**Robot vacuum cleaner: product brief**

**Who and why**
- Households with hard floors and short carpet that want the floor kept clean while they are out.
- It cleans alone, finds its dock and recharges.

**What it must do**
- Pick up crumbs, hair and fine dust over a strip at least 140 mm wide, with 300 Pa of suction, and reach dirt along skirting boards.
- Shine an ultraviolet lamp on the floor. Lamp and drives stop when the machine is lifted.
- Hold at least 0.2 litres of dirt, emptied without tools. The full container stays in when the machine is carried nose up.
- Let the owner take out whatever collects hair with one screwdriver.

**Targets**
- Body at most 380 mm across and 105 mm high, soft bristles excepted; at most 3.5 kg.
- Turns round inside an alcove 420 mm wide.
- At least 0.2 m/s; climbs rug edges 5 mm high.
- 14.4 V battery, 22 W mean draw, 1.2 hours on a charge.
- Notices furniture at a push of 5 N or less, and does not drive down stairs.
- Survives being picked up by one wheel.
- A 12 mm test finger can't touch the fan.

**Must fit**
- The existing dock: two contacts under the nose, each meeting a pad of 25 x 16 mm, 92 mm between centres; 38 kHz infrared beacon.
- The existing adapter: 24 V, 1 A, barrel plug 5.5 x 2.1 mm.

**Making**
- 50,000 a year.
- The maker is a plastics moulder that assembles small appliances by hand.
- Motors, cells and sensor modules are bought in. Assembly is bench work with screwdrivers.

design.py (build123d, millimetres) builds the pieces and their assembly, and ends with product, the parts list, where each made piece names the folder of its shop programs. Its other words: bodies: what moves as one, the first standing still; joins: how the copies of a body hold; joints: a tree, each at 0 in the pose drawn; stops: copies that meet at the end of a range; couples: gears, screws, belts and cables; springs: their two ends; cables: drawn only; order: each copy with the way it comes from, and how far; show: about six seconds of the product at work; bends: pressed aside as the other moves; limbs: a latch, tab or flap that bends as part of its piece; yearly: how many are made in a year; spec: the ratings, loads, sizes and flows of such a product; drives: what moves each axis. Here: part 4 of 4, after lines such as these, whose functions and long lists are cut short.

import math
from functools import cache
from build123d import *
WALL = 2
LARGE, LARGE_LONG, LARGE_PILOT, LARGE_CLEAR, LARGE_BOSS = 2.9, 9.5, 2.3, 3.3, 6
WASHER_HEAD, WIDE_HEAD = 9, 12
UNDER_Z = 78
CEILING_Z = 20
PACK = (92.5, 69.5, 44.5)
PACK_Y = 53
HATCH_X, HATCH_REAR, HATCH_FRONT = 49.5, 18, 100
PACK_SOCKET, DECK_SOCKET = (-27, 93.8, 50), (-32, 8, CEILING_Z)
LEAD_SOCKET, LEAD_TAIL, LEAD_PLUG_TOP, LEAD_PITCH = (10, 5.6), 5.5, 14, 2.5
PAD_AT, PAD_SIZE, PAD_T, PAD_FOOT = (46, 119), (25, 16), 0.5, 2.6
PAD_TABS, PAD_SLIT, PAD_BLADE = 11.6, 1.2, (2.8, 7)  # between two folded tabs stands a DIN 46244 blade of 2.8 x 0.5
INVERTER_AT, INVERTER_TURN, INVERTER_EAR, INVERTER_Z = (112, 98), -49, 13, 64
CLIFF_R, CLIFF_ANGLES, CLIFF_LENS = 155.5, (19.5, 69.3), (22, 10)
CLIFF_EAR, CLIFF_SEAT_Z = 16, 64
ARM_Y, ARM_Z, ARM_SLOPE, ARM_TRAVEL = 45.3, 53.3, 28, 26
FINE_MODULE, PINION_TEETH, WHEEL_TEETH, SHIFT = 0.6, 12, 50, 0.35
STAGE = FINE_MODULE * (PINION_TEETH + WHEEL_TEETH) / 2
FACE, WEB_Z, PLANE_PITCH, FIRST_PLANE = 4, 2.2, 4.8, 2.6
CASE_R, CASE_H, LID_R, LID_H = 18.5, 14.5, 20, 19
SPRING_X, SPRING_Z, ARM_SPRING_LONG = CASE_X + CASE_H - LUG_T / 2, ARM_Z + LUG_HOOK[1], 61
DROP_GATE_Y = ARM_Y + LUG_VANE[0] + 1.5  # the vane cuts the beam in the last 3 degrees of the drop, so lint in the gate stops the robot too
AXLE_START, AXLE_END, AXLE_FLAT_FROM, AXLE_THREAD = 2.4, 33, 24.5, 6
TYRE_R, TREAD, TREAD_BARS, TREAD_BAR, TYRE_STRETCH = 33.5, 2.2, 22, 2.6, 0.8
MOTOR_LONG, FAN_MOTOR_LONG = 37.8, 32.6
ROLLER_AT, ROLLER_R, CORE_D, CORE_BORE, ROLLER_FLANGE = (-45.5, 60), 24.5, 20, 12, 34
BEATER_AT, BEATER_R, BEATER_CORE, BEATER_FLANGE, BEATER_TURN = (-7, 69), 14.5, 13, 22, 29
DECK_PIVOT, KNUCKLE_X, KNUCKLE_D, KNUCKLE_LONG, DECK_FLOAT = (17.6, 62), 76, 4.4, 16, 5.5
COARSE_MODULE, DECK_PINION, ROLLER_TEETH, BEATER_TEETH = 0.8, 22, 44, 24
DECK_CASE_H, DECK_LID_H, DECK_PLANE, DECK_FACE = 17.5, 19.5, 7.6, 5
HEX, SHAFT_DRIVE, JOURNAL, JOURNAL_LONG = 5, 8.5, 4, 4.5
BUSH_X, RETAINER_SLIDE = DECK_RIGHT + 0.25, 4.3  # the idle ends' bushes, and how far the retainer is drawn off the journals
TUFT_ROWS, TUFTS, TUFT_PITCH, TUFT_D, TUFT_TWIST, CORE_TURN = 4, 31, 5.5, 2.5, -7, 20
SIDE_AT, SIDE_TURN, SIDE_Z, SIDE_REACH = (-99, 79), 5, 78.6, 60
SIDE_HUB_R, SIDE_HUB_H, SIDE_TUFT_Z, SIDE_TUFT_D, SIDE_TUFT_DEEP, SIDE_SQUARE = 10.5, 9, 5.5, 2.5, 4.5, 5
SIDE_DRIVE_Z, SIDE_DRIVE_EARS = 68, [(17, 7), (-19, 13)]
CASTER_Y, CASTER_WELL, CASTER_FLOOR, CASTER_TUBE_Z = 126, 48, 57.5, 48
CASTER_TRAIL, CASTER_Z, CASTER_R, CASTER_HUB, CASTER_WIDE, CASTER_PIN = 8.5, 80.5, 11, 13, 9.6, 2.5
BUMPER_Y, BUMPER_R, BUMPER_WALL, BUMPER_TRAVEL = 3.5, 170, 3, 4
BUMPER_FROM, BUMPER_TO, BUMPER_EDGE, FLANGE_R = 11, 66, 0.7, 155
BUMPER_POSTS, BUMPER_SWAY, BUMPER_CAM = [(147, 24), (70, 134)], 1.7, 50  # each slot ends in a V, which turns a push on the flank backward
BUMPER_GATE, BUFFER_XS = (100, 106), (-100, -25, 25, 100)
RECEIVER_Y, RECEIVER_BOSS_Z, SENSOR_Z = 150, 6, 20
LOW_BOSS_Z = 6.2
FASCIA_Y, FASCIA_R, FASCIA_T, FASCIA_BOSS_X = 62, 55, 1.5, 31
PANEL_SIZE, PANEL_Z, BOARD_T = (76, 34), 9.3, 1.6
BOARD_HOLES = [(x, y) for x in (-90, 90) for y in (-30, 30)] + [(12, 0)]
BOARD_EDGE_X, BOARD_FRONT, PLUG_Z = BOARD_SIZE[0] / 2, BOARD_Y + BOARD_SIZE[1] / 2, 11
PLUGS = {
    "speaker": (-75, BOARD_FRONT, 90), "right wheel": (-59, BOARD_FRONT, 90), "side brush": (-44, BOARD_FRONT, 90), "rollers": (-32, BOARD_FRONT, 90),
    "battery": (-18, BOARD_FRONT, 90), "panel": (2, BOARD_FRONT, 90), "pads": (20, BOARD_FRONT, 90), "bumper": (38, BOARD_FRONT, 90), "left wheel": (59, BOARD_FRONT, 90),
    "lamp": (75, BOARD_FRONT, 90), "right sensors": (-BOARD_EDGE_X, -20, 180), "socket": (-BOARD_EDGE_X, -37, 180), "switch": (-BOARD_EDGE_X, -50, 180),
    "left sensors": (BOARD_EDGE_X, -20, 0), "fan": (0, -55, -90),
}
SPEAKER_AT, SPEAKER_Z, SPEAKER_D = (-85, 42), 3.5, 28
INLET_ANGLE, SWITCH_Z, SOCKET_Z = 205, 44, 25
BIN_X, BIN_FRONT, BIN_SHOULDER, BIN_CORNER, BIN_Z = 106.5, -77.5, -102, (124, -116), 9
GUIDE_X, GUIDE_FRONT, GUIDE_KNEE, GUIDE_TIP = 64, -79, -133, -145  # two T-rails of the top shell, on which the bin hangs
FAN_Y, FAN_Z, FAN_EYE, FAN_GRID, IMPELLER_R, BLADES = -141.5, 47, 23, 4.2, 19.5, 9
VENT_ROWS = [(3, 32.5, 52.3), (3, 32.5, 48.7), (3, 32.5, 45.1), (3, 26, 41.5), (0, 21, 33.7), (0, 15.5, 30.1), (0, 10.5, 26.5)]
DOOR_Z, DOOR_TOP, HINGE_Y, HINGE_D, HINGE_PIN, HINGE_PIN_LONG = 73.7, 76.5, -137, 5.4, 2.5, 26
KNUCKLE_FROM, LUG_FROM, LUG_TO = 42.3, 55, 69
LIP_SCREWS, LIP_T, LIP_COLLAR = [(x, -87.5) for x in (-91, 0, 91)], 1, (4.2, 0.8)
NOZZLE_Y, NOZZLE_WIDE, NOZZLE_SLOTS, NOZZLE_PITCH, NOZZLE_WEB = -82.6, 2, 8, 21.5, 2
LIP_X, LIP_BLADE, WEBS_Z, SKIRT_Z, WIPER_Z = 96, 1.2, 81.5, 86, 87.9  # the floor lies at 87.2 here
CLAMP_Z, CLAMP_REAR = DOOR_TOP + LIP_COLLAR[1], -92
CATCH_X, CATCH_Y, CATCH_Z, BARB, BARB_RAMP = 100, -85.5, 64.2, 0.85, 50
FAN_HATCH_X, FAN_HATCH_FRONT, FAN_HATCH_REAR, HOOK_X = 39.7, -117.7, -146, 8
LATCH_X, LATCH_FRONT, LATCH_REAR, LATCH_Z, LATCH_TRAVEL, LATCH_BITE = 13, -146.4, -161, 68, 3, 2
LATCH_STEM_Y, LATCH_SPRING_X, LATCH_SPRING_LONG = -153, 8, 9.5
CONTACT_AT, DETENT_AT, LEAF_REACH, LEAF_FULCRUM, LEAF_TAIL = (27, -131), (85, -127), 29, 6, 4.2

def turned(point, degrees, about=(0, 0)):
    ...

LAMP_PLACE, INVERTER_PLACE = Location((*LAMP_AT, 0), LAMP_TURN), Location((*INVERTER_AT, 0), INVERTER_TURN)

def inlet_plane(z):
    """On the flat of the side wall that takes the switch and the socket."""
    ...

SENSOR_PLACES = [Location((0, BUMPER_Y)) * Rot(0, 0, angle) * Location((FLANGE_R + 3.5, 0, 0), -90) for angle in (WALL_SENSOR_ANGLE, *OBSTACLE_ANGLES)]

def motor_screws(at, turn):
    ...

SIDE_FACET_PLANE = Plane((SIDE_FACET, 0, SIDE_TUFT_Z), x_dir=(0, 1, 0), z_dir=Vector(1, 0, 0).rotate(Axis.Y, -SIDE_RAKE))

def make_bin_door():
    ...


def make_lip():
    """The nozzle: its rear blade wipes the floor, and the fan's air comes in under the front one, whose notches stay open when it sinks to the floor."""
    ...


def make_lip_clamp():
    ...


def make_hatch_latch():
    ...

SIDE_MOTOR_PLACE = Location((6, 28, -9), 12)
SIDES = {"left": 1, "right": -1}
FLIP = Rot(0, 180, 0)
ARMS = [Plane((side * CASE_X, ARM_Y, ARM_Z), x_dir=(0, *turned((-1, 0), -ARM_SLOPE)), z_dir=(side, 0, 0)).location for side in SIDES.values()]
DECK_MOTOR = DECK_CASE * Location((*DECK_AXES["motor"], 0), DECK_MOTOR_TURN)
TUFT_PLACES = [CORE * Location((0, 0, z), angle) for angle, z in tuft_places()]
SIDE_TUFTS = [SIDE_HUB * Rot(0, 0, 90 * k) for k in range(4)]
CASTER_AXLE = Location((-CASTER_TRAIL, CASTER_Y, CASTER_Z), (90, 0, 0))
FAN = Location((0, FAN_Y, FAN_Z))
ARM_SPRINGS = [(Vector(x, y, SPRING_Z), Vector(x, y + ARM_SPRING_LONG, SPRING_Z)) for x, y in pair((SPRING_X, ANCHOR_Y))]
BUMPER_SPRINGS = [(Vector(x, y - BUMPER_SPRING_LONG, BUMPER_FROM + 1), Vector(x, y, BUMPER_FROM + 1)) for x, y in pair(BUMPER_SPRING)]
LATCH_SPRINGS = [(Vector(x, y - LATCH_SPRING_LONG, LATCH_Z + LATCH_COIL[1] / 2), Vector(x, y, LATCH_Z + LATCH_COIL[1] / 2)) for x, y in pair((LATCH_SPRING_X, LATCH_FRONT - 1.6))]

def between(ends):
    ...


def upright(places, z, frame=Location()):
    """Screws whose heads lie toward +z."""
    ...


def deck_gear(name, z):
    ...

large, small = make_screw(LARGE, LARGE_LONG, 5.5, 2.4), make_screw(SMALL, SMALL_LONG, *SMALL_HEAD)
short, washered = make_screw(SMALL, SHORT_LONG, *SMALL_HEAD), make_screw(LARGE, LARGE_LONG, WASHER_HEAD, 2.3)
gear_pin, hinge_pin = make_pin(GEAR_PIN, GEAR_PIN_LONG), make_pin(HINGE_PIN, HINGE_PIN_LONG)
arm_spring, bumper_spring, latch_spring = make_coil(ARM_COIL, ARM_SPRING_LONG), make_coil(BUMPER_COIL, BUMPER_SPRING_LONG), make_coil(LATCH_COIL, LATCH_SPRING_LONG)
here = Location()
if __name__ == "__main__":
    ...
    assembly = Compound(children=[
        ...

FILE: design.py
        here * make_hatch_latch(),  # Hatch latch-1
        *[between(ends) * latch_spring for ends in LATCH_SPRINGS],  # Latch spring
        Pos(0, LATCH_STEM_Y, LATCH_Z - WALL - 0.2) * FLIP * washered,  # Latch screw-1
        here * make_bin_door(),  # Bin door-1
        *[Plane((side * (KNUCKLE_FROM + 0.4), HINGE_Y, DOOR_TOP), z_dir=(side, 0, 0)).location * hinge_pin for side in SIDES.values()],  # Hinge pin
        here * make_lip(),  # Bin lip-1
        here * make_lip_clamp(),  # Lip clamp-1
        *[at * small for at in upright(LIP_SCREWS, CLAMP_Z + WALL)],  # Lip screw
    ])


# The product

X, Y, Z = [1, 0, 0], [0, 1, 0], [0, 0, 1]
BACK, DOWN = [0, -1, 0], [0, 0, -1]
GLOSS, MATT, WHITE, NATURAL = "#17171a plastic", "#141414 plastic", "#f3eff2 plastic", "#ece8dc plastic"
DOOR_OPEN, CATCH_BEND = 152, 7
FAN_HATCH_PIVOT, FAN_HATCH_OPEN, FAN_HATCH_OUT = [0, FAN_HATCH_FRONT, UNDER_Z - WALL], 30, [0, -0.6, 0.8]


def copies(piece, last, first=1):
    return [f"{piece}-{n}" for n in range(first, last + 1)]


def made(name, material, finish, folder=None, **more):
    return {name: {"folder": folder or name.lower().replace(" ", "_"), "material": material, "finish": finish, **more}}


def alike(names, **entry):
    return {name: entry for name in names}


def tapped(places, z0, z1):
    return [{"male": False, "d": 2.5, "pitch": 0.45, "from": [x, y, z0], "to": [x, y, z1]} for x, y in places]


def can_motor(name, bought, grams, shaft_grams=0.4):
    return {name: {"bought": bought, "material": "steel", "finish": "zinc steel", "grams": grams, "threads": tapped(motor_screws((0, 0), 0), 0, -4)},
            f"{name} shaft": {"bought": bought, "material": "steel", "finish": "steel", "grams": shaft_grams}}


def locked_screw(long, finish):
    """A patch, not a liquid lock, which would crack the ABS under the head."""
    return {"bought": f"pan head screw M2.5 x {long} with nylon locking patch", "material": "steel", "finish": finish, "grams": 0.4,
            "threads": [{"male": True, "d": 2.5, "pitch": 0.45, "from": [0, 0, 0], "to": [0, 0, -long]}]}


def washer_head_screw(head):
    return {"bought": f"washer-head tapping screw 2.9 x 9.5, head {head}", "material": "steel", "finish": "zinc steel", "grams": 1,
            "threads": [{"male": True, "d": LARGE, "pitch": -1.3, "from": [0, 0, 0], "to": [0, 0, -LARGE_LONG]}]}


def put(names, way=None, travel=30):
    step = {"put": [names] if isinstance(names, str) else names}
    return {**step, "from": list(way), "travel": travel} if way else step


def group(name, *steps):
    return {"group": name, "steps": list(steps)}


def x_way(place):
    return Plane(place).x_dir


def hinge(name, on, at, axis, **more):
    return {"name": name, "type": "hinge", "on": on, "moves": name, "at": list(at), "axis": list(axis), **more}


def gears(follows, drive, ratio, *touching):
    return {"follows": follows, "drive": drive, "ratio": -ratio, "between": list(touching)}


def cable(d, colour, *points):
    """Each point is (x, y, z) on the frame, or (body, x, y, z)."""
    points = [p if isinstance(p[0], str) else ("frame", *p) for p in points]
    spots, ways = [Vector(*p[1:]) for p in points], []
    for k, here in enumerate(spots):
        legs = [here - spots[k - 1]] * (k > 0) + [spots[min(k + 1, len(spots) - 1)] - here] * (k < len(spots) - 1)
        ways.append(sum((leg / leg.length**2 for leg in legs), Vector()).normalized())
    return {"d": d, "finish": f"{colour} plastic", "through": [[p[0], [round(v, 2) for v in p[1:]], [round(v, 3) for v in way]] for p, way in zip(points, ways)]}


def plug(name, aside=0):
    """A lead's way out of one of the main board's plugs."""
    x, y, facing = PLUGS[name]
    return [(*turned((x + out, y + aside), facing, (x, y)), PLUG_Z) for out in (-1, 2)]


def on(body, place, *points):
    return [(body, *(place * Pos(*p)).position) for p in points]


pieces = {
    **made("Top shell", "ABS", GLOSS), **made("Chassis", "ABS", GLOSS), **made("Bumper", "ABS", GLOSS),
    **made("Bumper window", "PC", "#101014 plastic"), **made("Fascia", "PC", "#202028 plastic"), **made("Keypad", "silicone", "grey rubber"),
    **made("Left corner cover", "ABS", GLOSS), **made("Right corner cover", "ABS", GLOSS),
    **made("Left module cover", "ABS", GLOSS), **made("Right module cover", "ABS", GLOSS),
    **made("Battery hatch", "ABS", GLOSS), **made("Battery foam", "foam", "black foam"),
    **made("Charging pad", "brass C260", "nickel", "contact_pad", set=True), **made("Bin contact pad", "brass C260", "nickel", "contact_pad", set=True),
    **made("Contact leaf", "phosphor bronze", "nickel", flexible=True), **made("Detent leaf", "stainless spring steel 301", "stainless steel", flexible=True),
    **made("Lamp window", "acrylic", "clear"), **made("Main board", "FR4", "green"), **made("Panel board", "FR4", "green"),
    **made("Bumper spring", "spring steel", "steel"), **made("Suspension spring", "spring steel", "steel"), **made("Latch spring", "stainless steel 304", "stainless steel"),
    **made("Caster swivel", "acetal (POM)", MATT), **made("Caster stem", "cold-heading steel C10C", "nickel"),
    **made("Caster roller", "acetal (POM)", WHITE), **made("Caster tyre", "rubber NR", "black rubber"), **made("Side brush hub", "PP", MATT),
    **made("Left gear case", "ABS", MATT), **made("Right gear case", "ABS", MATT), **made("Gear lid", "ABS", MATT),
    **made("Motor pinion", "alloy steel 42CrMo4", "steel"), **made("Cluster gear", "acetal (POM)", NATURAL), **made("Second cluster gear", "PA6", NATURAL), **made("Output gear", "acetal (POM)", NATURAL),
    **made("Wheel axle", "free-cutting steel 11SMnPb30", "nickel", threads=tapped([(0, 0)], AXLE_END, AXLE_END - AXLE_THREAD)),
    **made("Wheel hub", "ABS", WHITE), **made("Hub cap", "TPU", WHITE), **made("Tyre", "rubber NR", "black rubber"),
    **made("Deck trough", "ABS", MATT), **made("Deck gear case", "ABS", GLOSS), **made("Deck gear lid", "ABS", GLOSS), **made("Roller retainer", "ABS", GLOSS),
    **made("Deck cluster gear", "acetal (POM)", NATURAL), **made("Idler gear", "PA6", NATURAL),
    **made("Roller gear", "PA6", NATURAL), **made("Beater gear", "acetal (POM)", NATURAL),
    **made("Roller shaft", "free-cutting steel 11SMnPb30", "nickel"), **made("Beater", "TPE", "#ff5a0a rubber"),
    **made("Roller core", "ABS", MATT), **made("Roller end", "ABS", MATT),
    **made("Bin body", "ABS", GLOSS), **made("Bin cover", "ABS", GLOSS), **made("Exhaust panel", "ABS", GLOSS), **made("Bin plate", "ABS", "#a9abb2 plastic"),
    **made("Fan scroll", "ABS", MATT), **made("Fan impeller", "acetal (POM)", NATURAL), **made("Filter frame", "TPE", "#c9ccd2 rubber"),
    **made("Bin gasket", "foam", "black foam"), **made("Door seal", "foam", "black foam"),
    **made("Fan hatch", "ABS", GLOSS), **made("Hatch latch", "ABS", GLOSS), **made("Bin door", "PC", "clear"),
    **made("Bin lip", "rubber EPDM", "black rubber"), **made("Lip clamp", "ABS", MATT), **made("Bin guide", "acetal (POM)", MATT),

    **can_motor("Wheel motor", "small brushed DC motor 385, 14.4 V, 5200 rpm, 0.006 N m, with knurled shaft, tail shaft and suppression capacitors", 75, 1.7),
    **can_motor("Roller motor", "small brushed DC motor 385, 14.4 V, 8000 rpm, 0.008 N m, with knurled shaft and suppression capacitors", 75),
    **can_motor("Fan motor", "small brushed DC motor 365, 14.4 V, 12000 rpm, 0.004 N m, 7 W, with knurled shaft and suppression capacitors", 60),
    "Side brush gear motor": {"bought": "worm gear motor 14.4 V 200 rpm, 0.04 N m, 40:1", "material": "ABS", "finish": MATT, "grams": 68},
    "Side brush gear motor shaft": {"bought": "worm gear motor 14.4 V 200 rpm, 0.04 N m, 40:1", "material": "steel", "finish": "steel", "grams": 4,
                                    "threads": tapped([(0, 0)], SIDE_Z + SIDE_HUB_H - 4 - SIDE_DRIVE_Z, SIDE_Z + SIDE_HUB_H - 11 - SIDE_DRIVE_Z)},
    "Wheel encoder board": {"bought": "Hall encoder board for 385 motors, 3.3 V, two channels, 6-pin plug", "material": "FR4", "finish": "green", "grams": 2},
    "Wheel encoder magnet": {"bought": "ferrite encoder disc 14 x 3, 14 poles", "material": "ferrite", "finish": "dark grey", "grams": 2},
    "Battery": {"bought": "NiMH battery pack 14.4 V 2.2 Ah, 12 sub-C cells, with thermistor, self-resetting thermostat and thermal fuse", "material": "steel", "finish": "#2f8f4e plastic", "grams": 600},
    "Cliff sensor": {"bought": "reflective infrared cliff sensor module, 3.3 V", "material": "PC", "finish": "#2a2a30 plastic", "grams": 3},
    **alike(["Wall sensor", "Obstacle sensor"], bought="infrared distance sensor module, 3.3 V", material="PC", finish=MATT, grams=2),
    "Dock receiver": {"bought": "all-round infrared receiver module, 38 kHz, 3.3 V", "material": "PC", "finish": "#2a2a30 plastic", "grams": 2},
    **alike(["Bumper light gate", "Wheel drop light gate"], bought="slotted photo-interrupter, 5 mm gap, 3.3 V", material="PC", finish=MATT, grams=1),
    "Lamp reflector": {"bought": "metallised lamp reflector 38 x 26", "material": "PC", "finish": "chrome", "grams": 4},
    "UV lamp": {"bought": "cold-cathode UV-A tube 5 x 40, 1 W", "material": "glass", "finish": "clear", "grams": 1},
    "Lamp inverter": {"bought": "cold-cathode lamp inverter module, 14.4 V 1.5 W", "material": "FR4", "finish": "#c98a2c plastic", "grams": 8},
    "Speaker": {"bought": "miniature mylar speaker, 28 mm, 8 ohm, 0.5 W", "material": "steel", "finish": "zinc steel", "grams": 5.5},
    **alike(["Main switch", "Main switch rocker"], bought="rectangular rocker switch 15 x 10.5, cut-out 13.5 x 8.5, 1-pole, 3 A", material="pa66", finish=MATT, grams=1),
    "Charge socket": {"bought": "charging jack for 5.5 x 2.1 plugs, with M12 nut, 24 V 1 A", "material": "pa6, glass-filled", "finish": MATT, "grams": 2.4,
                      "threads": [{"male": True, "d": 12, "pitch": 1, "from": [0, 0, -14], "to": [0, 0, 0]}]},
    "Charge socket nut": {"bought": "charging jack for 5.5 x 2.1 plugs, with M12 nut, 24 V 1 A", "material": "brass", "finish": "nickel", "grams": 2,
                          "threads": [{"male": False, "d": 12, "pitch": 1, "from": [0, 0, -WALL - 4.3], "to": [0, 0, -WALL]}]},
    "Lead socket": {"bought": "keyed 3-pin socket, 2.5 mm pitch, 3 A, to snap into a 2 mm wall", "material": "pa66", "finish": NATURAL, "grams": 0.8},
    "Lead plug": {"bought": "keyed 3-pin plug, 2.5 mm pitch, 3 A, with crimp contacts", "material": "pa66", "finish": NATURAL, "grams": 0.5},
    "Roller tuft": {"bought": "tuft of nylon bristles 0.25 x 18", "material": "PA6", "finish": "#0c0c0c plastic", "grams": 0.1, "flexible": True},
    "Side brush tuft": {"bought": "tuft of nylon bristles 0.2 x 55", "material": "PA6", "finish": "#f2f2f2 plastic", "grams": 0.3, "flexible": True},
    "Filter media": {"bought": "non-woven filter fleece 2 mm, cut to shape", "material": "felt", "finish": "#fafafa plastic", "grams": 2},
    "Axle bush": {"bought": "sintered bronze bush 5 x 8 x 4", "material": "sintered bronze", "finish": "bronze", "grams": 0.8},
    **alike(["Roller bush", "Deck lid bush"], bought="sintered bronze bush 4 x 8 x 4", material="sintered bronze", finish="bronze", grams=1),
    "Deck gear bush": {"bought": "sintered bronze bush 10 x 13 x 4", "material": "sintered bronze", "finish": "bronze", "grams": 1.4},
    **alike(["Gear pin", "Deck gear pin"], bought="ISO2338 2x16"),
    "Hinge pin": {"bought": "knurled hinge pin 2.5 x 26", "material": "steel", "finish": "nickel", "grams": 1},
    "Caster pin": {"bought": "knurled hinge pin 2.5 x 18", "material": "steel", "finish": "nickel", "grams": 0.7},
    "Caster clip": {"bought": "DIN6799 3.2"},
    **alike(["Body screw", "Cover screw", "Hatch screw", "Bin screw"], bought="TAPPING 2.9x9.5", finish="blackened steel"),
    "Retainer screw": {"bought": "ISO7045 M3x30", "finish": "blackened steel"}, "Retainer insert": {"bought": "INSERT M3x5.7"},
    **alike(["Panel screw", "Bumper gate screw", "Sensor screw", "Board screw", "Cliff sensor screw", "Drop gate screw", "Lamp screw", "Side drive screw",
             "Gear lid screw", "Trough screw", "Deck lid screw", "Scroll screw", "Lip screw", "Guide screw"], bought="TAPPING 2.2x6.5"),
    "Leaf screw": {"bought": "TAPPING 2.2x5"},
    "Bumper screw": washer_head_screw(WIDE_HEAD), "Latch screw": washer_head_screw(WASHER_HEAD),
    **alike(["Wheel motor screw", "Roller motor screw", "Fan motor screw"], **locked_screw(5, "zinc steel")),
    **alike(["Hub screw", "Side brush screw"], **locked_screw(6, "blackened steel")),
}

ROLLER_TUFTS = copies("Roller tuft", TUFT_ROWS * TUFTS)
bodies = {
    "frame": ["Top shell-1", "Chassis-1"],
    "bumper": ["Bumper-1", "Bumper window-1", "Dock receiver-1", "Wall sensor-1", *copies("Obstacle sensor", 4), *copies("Sensor screw", 6)],
    "main switch": ["Main switch rocker-1"],
    "caster swivel": ["Caster swivel-1", "Caster stem-1", "Caster clip-1", "Caster pin-1"],
    "caster roller": ["Caster roller-1", "Caster tyre-1"],
    "side brush": ["Side brush gear motor shaft-1", "Side brush hub-1", "Side brush screw-1", *copies("Side brush tuft", 4)],
    "deck": ["Deck trough-1", "Deck gear case-1", "Deck gear lid-1", "Roller motor-1", "Roller retainer-1", "Retainer screw-1", "Retainer insert-1", *copies("Trough screw", 3),
             *copies("Deck lid screw", 3), *copies("Roller motor screw", 2), *copies("Deck gear pin", 2), *copies("Deck gear bush", 2), *copies("Deck lid bush", 2), *copies("Roller bush", 2)],
    "roller rotor": ["Roller motor shaft-1", "Motor pinion-3"],
    "deck cluster": ["Deck cluster gear-1"],
    "idler": ["Idler gear-1"],
    "beater": ["Beater gear-1", "Roller shaft-2", "Beater-1"],
    "bristle roller": ["Roller gear-1", "Roller shaft-1", "Roller core-1", *copies("Roller end", 2), *ROLLER_TUFTS],
    "bin": ["Bin body-1", "Exhaust panel-1", "Bin plate-1", "Fan scroll-1", "Fan motor-1", "Filter frame-1", "Filter media-1", "Bin gasket-1", "Bin cover-1", "Door seal-1",
            *copies("Bin contact pad", 2), *copies("Scroll screw", 3), *copies("Fan motor screw", 2), *copies("Bin screw", 4), *copies("Hinge pin", 2), *copies("Latch spring", 2)],
    "fan": ["Fan motor shaft-1", "Fan impeller-1"],
    "hatch latch": ["Hatch latch-1", "Latch screw-1"],
    "fan hatch": ["Fan hatch-1"],
    "bin door": ["Bin door-1", "Bin lip-1", "Lip clamp-1", *copies("Lip screw", 3)],
}

joins = [
    ["Keypad-1", "Top shell-1", "press"], ["Speaker-1", "Top shell-1", "glue"], ["Main switch-1", "Top shell-1", "snap"], ["Bumper window-1", "Bumper-1", "glue"],
    ["Battery foam-1", "Battery hatch-1", "glue"], ["Lamp window-1", "Chassis-1", "glue"], ["UV lamp-1", "Lamp reflector-1", "press"],
    ["Caster stem-1", "Caster swivel-1", "press"], ["Caster pin-1", "Caster swivel-1", "press"], ["Caster tyre-1", "Caster roller-1", "press"],
    ["Motor pinion-3", "Roller motor shaft-1", "press"], ["Beater-1", "Roller shaft-2", "overmould"],
    ["Fan impeller-1", "Fan motor shaft-1", "press"], ["Filter frame-1", "Bin cover-1", "snap"], ["Filter media-1", "Filter frame-1", "glue"],
    ["Bin gasket-1", "Bin plate-1", "glue"], ["Door seal-1", "Bin cover-1", "glue"], ["Retainer insert-1", "Deck trough-1", "press"],
    *[join for n in (1, 2) for join in ([f"Lead socket-{n}", "Chassis-1", "snap"], [f"Lead plug-{n}", f"Lead socket-{n}", "press"])],
    # The tufting machine drives each tuft in with a wire staple
    *[[tuft, "Side brush hub-1", "press"] for tuft in copies("Side brush tuft", 4)],
    *[[tuft, "Roller core-1", "press"] for tuft in ROLLER_TUFTS],
    *[[end, "Roller core-1", "glue"] for end in copies("Roller end", 2)],
    *[[copy, host, "press"] for piece, host in (("Deck gear pin", "Deck gear case-1"), ("Deck gear bush", "Deck gear case-1"), ("Deck lid bush", "Deck gear lid-1"),
                                                ("Roller bush", "Roller retainer-1"), ("Roller end", "Roller shaft-1"), ("Hinge pin", "Bin cover-1")) for copy in copies(piece, 2)],
]

joints = [
    # Struck off its middle, the bumper rocks and sways in its wide slots too; 1 mm backward works a gate
    {"name": "bumper", "type": "slide", "on": "frame", "moves": "bumper", "at": [0, BUMPER_POSTS[1][1], BUMPER_FROM + 1], "axis": BACK, "range": [0, BUMPER_TRAVEL]},
    hinge("main switch", "frame", inlet_plane(SWITCH_Z).offset(0.75).origin, inlet_plane(SWITCH_Z).y_dir, range=[0, 22], holds_by=["Main switch rocker-1", "Main switch-1"]),
    hinge("caster swivel", "frame", (0, CASTER_Y, CASTER_FLOOR), Z),
    hinge("caster roller", "caster swivel", CASTER_AXLE.position, Y),
    hinge("side brush", "frame", (*SIDE_AT, SIDE_DRIVE_Z), Z),
    hinge("deck", "frame", (0, *DECK_PIVOT), X, range=[-DECK_FLOAT, 0], holds_by="load"),
    hinge("bristle roller", "deck", (0, *ROLLER_AT), X), hinge("beater", "deck", (0, *BEATER_AT), X),
    *[hinge(name, "deck", deck_gear(axis, DECK_PLANE).position, X) for name, axis in (("roller rotor", "motor"), ("deck cluster", "cluster"), ("idler", "idler"))],
    {"name": "bin", "type": "slide", "on": "frame", "moves": "bin", "at": [0, (GUIDE_FRONT + GUIDE_KNEE) / 2, BIN_Z + WALL], "axis": BACK,
     "range": [0, 95], "comes_out": True, "holds_by": ["Detent leaf-1", "Bin body-1"]},
    hinge("fan", "bin", FAN.position, Z),
    {"name": "hatch latch", "type": "slide", "on": "bin", "moves": "hatch latch", "at": [0, LATCH_STEM_Y, LATCH_Z], "axis": BACK, "range": [0, LATCH_TRAVEL]},
    # With its latch drawn back, the fan hatch swings up about its hook, and is then drawn out
    {"name": "fan hatch", "type": "turn-slide", "on": "bin", "moves": "fan hatch", "at": FAN_HATCH_PIVOT, "axis": FAN_HATCH_OUT, "about": [-1, 0, 0],
     "range": {"turn": [0, FAN_HATCH_OPEN], "slide": [0, 30]}, "after": {"hatch latch": LATCH_TRAVEL, "fan hatch.turn": FAN_HATCH_OPEN}, "comes_out": True,
     "holds_by": ["Fan hatch-1", "Hatch latch-1"]},
    # The catches are not bent by hand: their ramps bend them as the door is pulled or pressed
    hinge("bin door", "bin", (0, HINGE_Y, DOOR_TOP), X, range=[0, DOOR_OPEN], after={"left door catch": CATCH_BEND, "right door catch": CATCH_BEND}, holds_by=["Bin door-1", "Bin cover-1"]),
]

stops = [
    *[{"joint": "bumper", "at": at, "between": ["Bumper-1", "Top shell-1"]} for at in (0, BUMPER_TRAVEL)],
    {"joint": "bumper", "at": BUMPER_TRAVEL, "between": ["Bumper-1", "Chassis-1"]},
    {"joint": "deck", "at": 0, "between": ["Deck trough-1", "Chassis-1"]},
    *[{"joint": "deck", "at": -DECK_FLOAT, "between": list(met)} for met in (("Deck gear lid-1", "Right corner cover-1"), ("Deck trough-1", "Left corner cover-1"))],
    *[{"joint": "hatch latch", "at": at, "between": ["Hatch latch-1", "Bin cover-1"]} for at in (0, LATCH_TRAVEL)],
]

couples = [
    gears("deck cluster", "bristle roller", ROLLER_TEETH / DECK_PINION, "Deck cluster gear-1", "Roller gear-1"),
    gears("roller rotor", "deck cluster", WHEEL_TEETH / PINION_TEETH, "Motor pinion-3", "Deck cluster gear-1"),
    gears("idler", "deck cluster", DECK_PINION / BEATER_TEETH, "Idler gear-1", "Deck cluster gear-1"),
    gears("beater", "idler", 1, "Beater gear-1", "Idler gear-1"),
]

springs = [
    *[{"copy": copy, "from": ["frame", list(a)], "to": ["bumper", list(b)]} for copy, (a, b) in zip(copies("Bumper spring", 2), BUMPER_SPRINGS)],
    *[{"copy": copy, "from": ["bin", list(a)], "to": ["hatch latch", list(b)]} for copy, (a, b) in zip(copies("Latch spring", 2), LATCH_SPRINGS)],
]

drives = [
    {"joint": "bristle roller", "by": ["Roller motor-1", "Roller motor shaft-1"], "rated": 0.055, "peak": 0.11, "speed": 5040},
    {"joint": "side brush", "by": ["Side brush gear motor-1", "Side brush gear motor shaft-1"], "rated": 0.04, "peak": 0.1, "speed": 1200},
    {"joint": "fan", "by": ["Fan motor-1", "Fan motor shaft-1"], "rated": 0.004, "peak": 0.008, "speed": 72000},
]

limbs, wheel_steps = [], []
for n, (name, side) in enumerate(SIDES.items(), 1):
    case, out, inward = f"{name.title()} gear case-1", [side, 0, 0], [-side, 0, 0]
    pins, bushes, motor_bolts = [copies(piece, 2 * n, 2 * n - 1) for piece in ("Gear pin", "Axle bush", "Wheel motor screw")]
    clusters = [f"Cluster gear-{n}", f"Second cluster gear-{n}"]
    lid_screws = copies("Gear lid screw", 4 * n, 4 * n - 3)
    lid, motor, shaft, pinion, reader, magnet, output, axle, hub, tyre, hub_bolt, cap, spring = [f"{piece}-{n}" for piece in (
        "Gear lid", "Wheel motor", "Wheel motor shaft", "Motor pinion", "Wheel encoder board", "Wheel encoder magnet", "Output gear", "Wheel axle", "Wheel hub", "Tyre",
        "Hub screw", "Hub cap", "Suspension spring")]
    arm, train = f"{name} arm", [f"{name} {part}" for part in ("rotor", "first cluster", "second cluster", "wheel")]
    bodies |= {arm: [case, lid, motor, reader, *pins, *bushes, *lid_screws, *motor_bolts], train[0]: [shaft, pinion, magnet], train[1]: clusters[:1], train[2]: clusters[1:],
               train[3]: [axle, output, hub, tyre, hub_bolt, cap]}
    joins += [[a, b, "press"] for a, b in ((pins[0], case), (pins[1], case), (bushes[0], case), (bushes[1], lid), (pinion, shaft), (magnet, shaft), (output, axle), (tyre, hub), (cap, hub))]
    joins.append([reader, motor, "solder"])
    joints.append(hinge(arm, "frame", (ARMS[n - 1] * Pos(0, 0, CASE_H / 2)).position, X, range=[0, ARM_TRAVEL]))
    joints += [hinge(body, arm, (ARMS[n - 1] * Pos(k * STAGE, 0, FIRST_PLANE + k * PLANE_PITCH)).position, X) for k, body in enumerate(train)]
    stops += [{"joint": arm, "at": at, "between": [case, "Chassis-1"]} for at in (0, ARM_TRAVEL)]
    meshing = [pinion, *clusters, output]
    couples += [gears(train[k], train[k + 1], WHEEL_TEETH / PINION_TEETH, meshing[k], meshing[k + 1]) for k in (2, 1, 0)]
    springs.append({"copy": spring, "from": ["frame", list(ARM_SPRINGS[n - 1][0])], "to": [arm, list(ARM_SPRINGS[n - 1][1])]})
    drives.append({"joint": train[3], "by": [motor, shaft], "rated": 0.3, "peak": 0.5, "speed": 420})
    leg_x = sorted((side * (CATCH_X - 1), side * (CATCH_X + 2.2)))
    limbs.append({"name": f"{name} door catch", "of": "Bin door-1", "box": [[leg_x[0], CATCH_Y - 4, CATCH_Z - 3], [leg_x[1], CATCH_Y + 4, DOOR_Z - 0.3]],
                  "at": [side * (CATCH_X + 1), CATCH_Y, DOOR_Z], "axis": [0, -side, 0], "range": [0, CATCH_BEND]})
    wheel_steps += [
        group(f"{name} axle", put(axle), put(output, out, 25)),
        group(f"{name} lid", put(lid), put(bushes[1], inward, 12)),
        group(f"{name} wheel", put(hub), put(tyre, out)),
        group(f"{name} module", put(case), put([bushes[0], *pins], out), put([motor, shaft], inward), put(motor_bolts, out), put(pinion, out), put(reader, inward, 15),
              put(magnet, inward, 15), put(clusters[0], out), put(clusters[1], out), put(f"@{name} axle", out), put(f"@{name} lid", out), put(lid_screws, out),
              put(f"@{name} wheel", out), put(hub_bolt, out), put(cap, out, 10)),
    ]

OUTWARD, LEFT, RIGHT = list(inlet_plane(SWITCH_Z).z_dir), X, [-1, 0, 0]
order = [
    *wheel_steps,
    group("bristle roller", put("Roller core-1"), *[put(tuft, x_way(at), 12) for tuft, at in zip(ROLLER_TUFTS, TUFT_PLACES)],
          put("Roller end-1", RIGHT, 12), put("Roller end-2", LEFT, 12), put("Roller shaft-1", RIGHT, 200)),
    group("beater", put("Roller shaft-2"), put("Beater-1", LEFT, 200)),  # it is moulded in place round its shaft
    group("retainer", put("Roller retainer-1"), put(copies("Roller bush", 2), RIGHT, 10)),
    group("deck lid", put("Deck gear lid-1"), put(copies("Deck lid bush", 2), LEFT, 10)),
    group("trough", put("Deck trough-1"), put("Retainer insert-1", Z, 10)),
    group("deck", put("Deck gear case-1"), put(copies("Deck gear pin", 2) + copies("Deck gear bush", 2), RIGHT),
          put(["Roller motor-1", "Roller motor shaft-1"], LEFT), put(copies("Roller motor screw", 2), RIGHT),
          put("Motor pinion-3", RIGHT), put("@trough", LEFT, 60), put(copies("Trough screw", 3), RIGHT), put("Deck cluster gear-1", RIGHT), put("Roller gear-1", RIGHT),
          put("Idler gear-1", RIGHT), put("Beater gear-1", RIGHT), put("@deck lid", RIGHT), put(copies("Deck lid screw", 3), RIGHT)),
    group("fan", put("Fan scroll-1"), put(["Fan motor-1", "Fan motor shaft-1"], DOWN), put(copies("Fan motor screw", 2), Z), put("Fan impeller-1", Z),
          put("Bin plate-1", Z), put(copies("Scroll screw", 3), Z), put("Bin gasket-1", Z, 10)),
    group("filter", put("Filter frame-1"), put("Filter media-1", DOWN)),
    group("door", put("Bin door-1"), put("Bin lip-1", Z), put("Lip clamp-1", Z), put(copies("Lip screw", 3), Z)),
    group("bin cover", put("Bin cover-1"), {**put("Fan hatch-1", FAN_HATCH_OUT), "turn": {"at": FAN_HATCH_PIVOT, "axis": RIGHT, "angle": FAN_HATCH_OPEN}},
          put(copies("Latch spring", 2), Z), put("Hatch latch-1", Z), put("Latch screw-1", DOWN), put("Door seal-1", Z, 10)),
    group("bin", put("Bin body-1"), put(copies("Bin contact pad", 2), DOWN, 10), put("Exhaust panel-1", Z, 50), put("@fan", Z, 60), put("@bin cover", Z), put(copies("Bin screw", 4), Z),
          put("@filter", Z), put("@door", Z), put("Hinge pin-1", LEFT), put("Hinge pin-2", RIGHT)),
    group("caster roller", put("Caster roller-1"), put("Caster tyre-1", Y, 15)),
    group("caster", put("Caster swivel-1"), put("Caster stem-1", DOWN, 15), put("@caster roller", Z), put("Caster pin-1", Y)),
    group("lamp", put("Lamp reflector-1"), put("UV lamp-1", x_way(LAMP_PLACE), 45)),
    group("side brush", put("Side brush hub-1"), *[put(tuft, Plane(at * SIDE_FACET_PLANE.location).z_dir, 10) for tuft, at in zip(copies("Side brush tuft", 4), SIDE_TUFTS)]),
    group("hatch", put("Battery hatch-1"), put("Battery foam-1", DOWN, 10)),
    group("bumper", put("Bumper-1"), put("Bumper window-1", Y, 60), put(["Dock receiver-1", "Wall sensor-1", *copies("Obstacle sensor", 4)], Z, 70), put(copies("Sensor screw", 6), Z, 70)),
    group("base", put("Chassis-1"), put(copies("Charging pad", 2), Z, 10), put(copies("Lead socket", 2), Z, 70),
          put("@caster", Z, 40), put("Caster clip-1", RIGHT, 8), put("Lamp window-1", DOWN, 70), put("@lamp", DOWN, 70),
          put(["Lamp inverter-1", *copies("Cliff sensor", 4), *copies("Wheel drop light gate", 2), "Main board-1"], DOWN, 70), put(["Side brush gear motor-1", "Side brush gear motor shaft-1"], DOWN, 75),
          put([*copies("Lamp screw", 4), *copies("Cliff sensor screw", 4), *copies("Drop gate screw", 2), *copies("Side drive screw", 2), *copies("Board screw", len(BOARD_HOLES))], DOWN, 70),
          put("Lead plug-2", Z, 60), put("@deck", Z, 70), put("@left module", Z, 80), put("@right module", Z, 80), put(["Left module cover-1", "Right module cover-1"], Z),
          put(copies("Cover screw", 4), Z), put(copies("Suspension spring", 2), DOWN, 15)),  # hooked on from the open inner side
    put("Top shell-1"), put("Fascia-1", DOWN, 15), put(["Keypad-1", "Speaker-1", *copies("Contact leaf", 2), *copies("Detent leaf", 2), *copies("Bin guide", 2), *copies("Bumper light gate", 2)], Z, 70),
    put("Panel board-1", Z, 70), put([*copies("Panel screw", 2), *copies("Leaf screw", 4), *copies("Guide screw", 4), *copies("Bumper gate screw", 2)], Z, 70),
    put(["Main switch-1", "Main switch rocker-1"], OUTWARD), put("Charge socket-1", OUTWARD), put("Charge socket nut-1", [-v for v in OUTWARD], 20),
    put("@bumper", Z, 70), put(copies("Bumper spring", 2), BACK, 10), put(copies("Bumper screw", 4), Z, 70),
    put("@base", Z, 70),  # the shell's leads are plugged in while the base is still 120 over it
    put(["Left corner cover-1", "Right corner cover-1"], Z, 70), put(copies("Body screw", 4), Z, 70),
    *[{**put(name), "path": [[slide, 0, 0], [0, 0, 70]]} for name, slide in (("@bristle roller", SHAFT_DRIVE), ("@beater", SHAFT_DRIVE), ("@retainer", RETAINER_SLIDE))],
    put("Retainer screw-1", Z, 60), put("Battery-1", Z, 60), put("Lead plug-1", Z, 40),
    {**put("@hatch", [0, 0.6, 0.8]), "turn": {"at": [0, HATCH_REAR, UNDER_Z - WALL], "axis": X, "angle": 15}}, put(copies("Hatch screw", 2), Z),
    put("@side brush", Z), put("Side brush screw-1", Z), put("@bin", BACK, 100),
]

# Rails: the NiMH pack gives 14.4 V, 1.5 A in use and 3 A at most, through the main switch and a 3 A fuse. The socket and the charging pads
# bring 24 V at 1 A from the adapter, through a diode each, to a charger that holds 0.96 A. A converter on the main board gives 3.3 V at 0.4 A
# from the pack or the adapter for the controller, the panel and the speaker, and through a switch for the encoders and sensors; it shuts
# off when the pack is down to 10.8 V. The pack's third lead is its thermistor's.
# Drivers and inputs, each by the plug of its name:
#   left wheel, right wheel: an H-bridge each, 0.6 A at most, and two encoder inputs; two leads, and four cores for the encoder
#   rollers 1.2 A, fan 0.8 A, side brush 0.4 A: a low-side MOSFET and a shunt each; two leads. The fan's run through the bin's contacts
#   lamp 0.1 A, speaker 0.2 A: a low-side MOSFET each; two leads
#   left sensors, right sensors: two cliff sensors and a wheel drop gate each; three cores a sensor
#   bumper: the dock receiver, the wall sensor, four obstacle sensors and both bumper gates; three cores each
#   panel: three keys and three lamps; a ribbon of eight cores
# Leads that would do harm if swapped have unlike plugs: 2 mm with two pins for the loads on the pack, with three for the pads and the socket, and 1.25 mm for the speaker.
# Every lead from the base to the top shell has a loop that lets them stand 120 apart; so have the roller motor's and the fan motor's, for their fitting.
# There is no stop button: the main switch cuts all drives, and a dropped wheel stops drives and lamp.
RIBBON = [(14, 13), (27, 20), (40, 22.5), (68, 22.5), (72, 22.5), (76, 18.5), (72, 14.5), (68, 14.5), (38, 14.5), (34, 14.5), (30.6, 11.2), (34, 7.8), (38, 7.8),
          (FASCIA_Y - PANEL_SIZE[1] / 2 + 1.5, 7.8)]
cables = [cable(0.8, "grey", *plug("panel", -2 * x), (1 + 1.5 * x, *RIBBON[0]), *[(x, y, z) for y, z in RIBBON[1:]]) for x in (k - 3.5 for k in range(8))]
for k, colour in ((1, "red"), (0, "black"), (-1, "white")):
    x, y, z = PACK_SOCKET[0] - LEAD_PITCH * k, *PACK_SOCKET[1:]
    cables += [cable(1.6, colour, *plug("battery", LEAD_PITCH * k), (x + 7, 30, 16), (x, 76, 17), (x, 88, 19.5), (x, y, 31), (x, y, z - LEAD_TAIL)),
               cable(1.6, colour, *[(x, y - back, z + LEAD_PLUG_TOP + up) for back, up in ((0, 0), (1.5, 3.8), (y - PACK_Y - PACK[1] / 2, 5.5))])]

for k, colour in ((1, "red"), (-1, "black")):
    speaker_x, blade_x, blade_z = SPEAKER_AT[0] - 3 * k, PAD_SIZE[0] / 2 + 1.5 * PAD_T, WALL + PAD_BLADE[1]
    cables += [
        cable(1.6, colour, *plug("switch", 1.25 * k), (-108, -53 - k, 11), (-122, -68 - k, 10 + k), (-124 + k, -79, 22), (-124 + k, -80, 44), (-123 + k, -71, 55 + k), (-122.5, -59 - 2.5 * k, 52),
              *on("frame", inlet_plane(SWITCH_Z).location, *[(2.5 + 2.5 * k, 0, z) for z in (-20, -16.5)])),
        cable(1.2, colour, *plug("socket", 2 * k), (-112, -38 - k, 9), (-142, -35 - k, 8), (-152 + k, -46, 8), (-143, -65 + k, 8), (-128, -70 + k, 7), (-120 - k, -63, 12), (-121.5, -57 - k, 21 + 3 * k),
              *on("frame", inlet_plane(SOCKET_Z).location, *[(0, 4 * k, z) for z in (-21, -18.5)])),
        cable(1.2, colour, *plug("pads", -2 * k), (20 + k, 30, 16), (20 + k, 85, 19), (22 * k + 6, 108, 26), (k * (PAD_AT[0] - blade_x), PAD_AT[1] - 1, 46),
              *[(k * (PAD_AT[0] - blade_x), PAD_AT[1], UNDER_Z - blade_z - back) for back in (8, 0)]),
        cable(0.9, colour, *plug("speaker", 0.625 * k), (-74 - k, 18, 12), (-72 - k, 66, 18), (-82, 78 - k, 18), (-94 + k, 66, 17), (-98 + k, 36, 13), (-94 - k, 22 - k, 10.5), (speaker_x - 1, 22 - k, 9),
              (speaker_x, SPEAKER_AT[1] - 9.5, SPEAKER_Z + 3.2)),
        cable(1.2, colour, *plug("rollers", k), *on("frame", Pos(*DECK_SOCKET), *[(-LEAD_PITCH * k, y, z - LEAD_TAIL) for y, z in ((-1.5, -2.6), (0, 0))])),
        cable(1.2, colour, *on("frame", Pos(*DECK_SOCKET), *[(-LEAD_PITCH * k, y, z + LEAD_PLUG_TOP) for y, z in ((0, 0), (-0.5, 3.5))]), (-22, 6, 42 + k), (16, 4, 34 + k), (26, -5, 32 + k),
              ("deck", 16, -13, 34 + k), ("deck", -30, -8 + 3 * k, 37 + 3 * k), *on("deck", DECK_MOTOR, *[(9 * k, 0, -MOTOR_LONG - z) for z in (8, 5)])),
        cable(1.2, colour, *plug("side brush", k), (-50 - k, 24, 15), (-53 - k, 90, 22), (-50 - k, 111 + 3 * k, 44),
              *on("frame", Pos(*SIDE_AT, SIDE_DRIVE_Z) * SIDE_MOTOR_PLACE, *[(x, 7 * k, 0) for x in (34, 31)])),
        cable(1.2, colour, *plug("lamp", k), (76 - k, 30, 16), (92 - k, 80, 24), *on("frame", INVERTER_PLACE * Pos(0, 0, INVERTER_Z), (6.5, k - 4, -24), (6.5, k - 4, -11))),
        cable(1.2, colour, *plug("fan", k), *[(x * k, y, z) for x, y, z in ((5, -62, 8), (28, -63, 6), (70, -61, 6), (77, -66.5, 6), (70, -72, 6.5), (42, -69.5, 6.8), (31, -70.5, 6.8))],
              *[(CONTACT_AT[0] * k, y, z) for y, z in ((-78, 6.8), (-92, 6.8), (CONTACT_AT[1] + LEAF_REACH + 3.6, LOW_BOSS_Z + 0.8))]),
        cable(1.2, colour, *[("bin", CONTACT_AT[0] * k, CONTACT_AT[1] + blade_x, BIN_Z + blade_z + up) for up in (0, 8)],
              *[("bin", x * k, y, z) for x, y, z in ((33, -120, 42), (38, -129, 52), (37, -143, 48), (31, -151, 34), (21, -146, 21), (19.5, -135, 17), (15.5, -134, 13.2), (12.5, -139.5, 12.9), (9.2, FAN_Y, 12.9))]),
    ]
cables += [
    cable(1, "white", *on("frame", LAMP_PLACE, (20, 0, 67), (22, 0, 67), (27, 2, 63), (27, 9, 56)), *on("frame", INVERTER_PLACE, (-2.5, -12, 56), (-2.5, -6, 57))),
    cable(1, "white", *on("frame", LAMP_PLACE, (-20, 0, 67), (-22, 0, 67), (-28, 0, 61), (-20, 3, 53), (8, 12, 53)), *on("frame", INVERTER_PLACE, (-6, -12, 55), (-6, -6, 57))),
]
SENSOR_ENDS = [on("bumper", place * Pos(0, 0, SENSOR_Z), *[(*turned((out, 0), way), up) for out, up in ((16, 23), (7, 25), (0, 18), (0, 13))])
               for place, way in zip(SENSOR_PLACES, (0, -90, -90, -90, -90))]
GATE_ENDS = [[(side * x, y, 7.2) for x, y in ((80, 106), (88, BUMPER_GATE[1]), (BUMPER_GATE[0] - 6.25, BUMPER_GATE[1]))] for side in SIDES.values()]
RECEIVER_END = [(2, 116, 15), *on("bumper", Pos(0, RECEIVER_Y, BUMPER_FROM + WALL + 1), (0, -12, 0), (0, -7.5, 0))]
BUMPER_LEADS = [SENSOR_ENDS[1], GATE_ENDS[0], SENSOR_ENDS[2], RECEIVER_END, [(-28, 111, 26), *SENSOR_ENDS[3]], [(-50, 104, 10), *GATE_ENDS[1]], [(-60, 104, 26), *SENSOR_ENDS[4]],
                [(-60, 100, 22), (-104, 92, 30), (-130, 87, 39), *SENSOR_ENDS[0]]]
for k, end in enumerate(BUMPER_LEADS):
    z = 8 + 2 * k
    loop = [(50 - k, 17, 11 + 0.5 * k), (64, 25, z), (92, 30, z), (101, 44, z), (90, 57, z), (66, 64, z), (57, 80, z), (56 - 1.5 * k, 98, z)]
    cables.append(cable(1.6, "blue", *plug("bumper", 2 * k - 7), *loop, *end))
for n, (name, side) in enumerate(SIDES.items()):
    outer, inner = [turned((CLIFF_R, 0), angle) for angle in CLIFF_ANGLES]
    ways = [
        [(107, -11, 13), (110, 30, 14), (105, 82, 20), (68, 124, 42), (*inner, 53), (*inner, CLIFF_SEAT_Z - 6)],
        [(109, -15, 10), (114, 12, 12), (114, DROP_GATE_Y - 6, 15), (SPRING_X - 6.25, DROP_GATE_Y, CEILING_Z - WALL - 1)],
        [(112, -26, 13), (128, -31, 14), (135.5, -18, 14), (135.5, 30, 14.5), (141, 43, 20), (*outer, 50), (*outer, CLIFF_SEAT_Z - 6)],
    ]
    cables += [cable(1.6, "yellow", *plug(f"{name} sensors", side * (3 - 3 * k)), *[(side * x, y, z) for x, y, z in way]) for k, way in enumerate(ways)]
    for d, colour, aside in ((1.2, "red", -5), (1.2, "black", -3), (2, "grey", 2)):
        way = [(side * x - 0.5 * aside, y, z) for x, y, z in ((58, 14, 12), (56, 24, 28), (55, 35, 45))]
        cables.append(cable(d, colour, *plug(f"{name} wheel", aside), *way, *on(f"{name} arm", ARMS[n], *[(9.5, aside, -MOTOR_LONG - z) for z in (10, 8)])))

WORKING = {"left arm": ARM_TRAVEL, "right arm": ARM_TRAVEL, "deck": -4.7}


def running(left, right, turns):
    return {"left wheel": left, "right wheel": right, "bristle roller": -720 * turns, "side brush": -540 * turns, "fan": -1440 * turns,
            "caster roller": -round(right * TYRE_R / CASTER_R)}


product = {
    "name": "Robot vacuum cleaner", "yearly": 50000,
    "pieces": pieces, "bodies": bodies, "joins": joins, "joints": joints, "stops": stops, "couples": couples, "limbs": limbs, "springs": springs, "drives": drives,
    "bends": [*[[f"Detent leaf-{n}", "Bin body-1"] for n in (1, 2)],
              *[[tuft, part] for tuft in copies("Side brush tuft", 4) for part in ("Right gear case-1", "Gear lid-2")]],
    "cables": cables, "order": order,
    "show": [
        {"move": {**WORKING, "caster swivel": 90}, "seconds": 1},
        {"move": running(360, 360, 1), "seconds": 2, "steady": True},
        {"move": {**running(360, 360, 1.25), "bumper": BUMPER_TRAVEL}, "seconds": 0.5, "steady": True},
        {"move": {**running(180, 540, 2), "bumper": 0, "caster swivel": 0}, "seconds": 1.5, "steady": True},
        {"move": {"left arm": 0, "right arm": 0, "deck": 0, "bin": 70}, "seconds": 1},
        {"move": {"bin": 0}, "seconds": 0.7},
    ],
    "spec": {"size": [340, 342, None], "grams": 3000, "volts": 14.4, "watts": 22, "run_hours": 1.2,
             "flows": [{"of": "air", "bar": 0.003, "in": [NOZZLE_PITCH / 2, NOZZLE_Y, SKIRT_Z - 1], "out": [12, -166.8, VENT_ROWS[0][2]]}]},
}
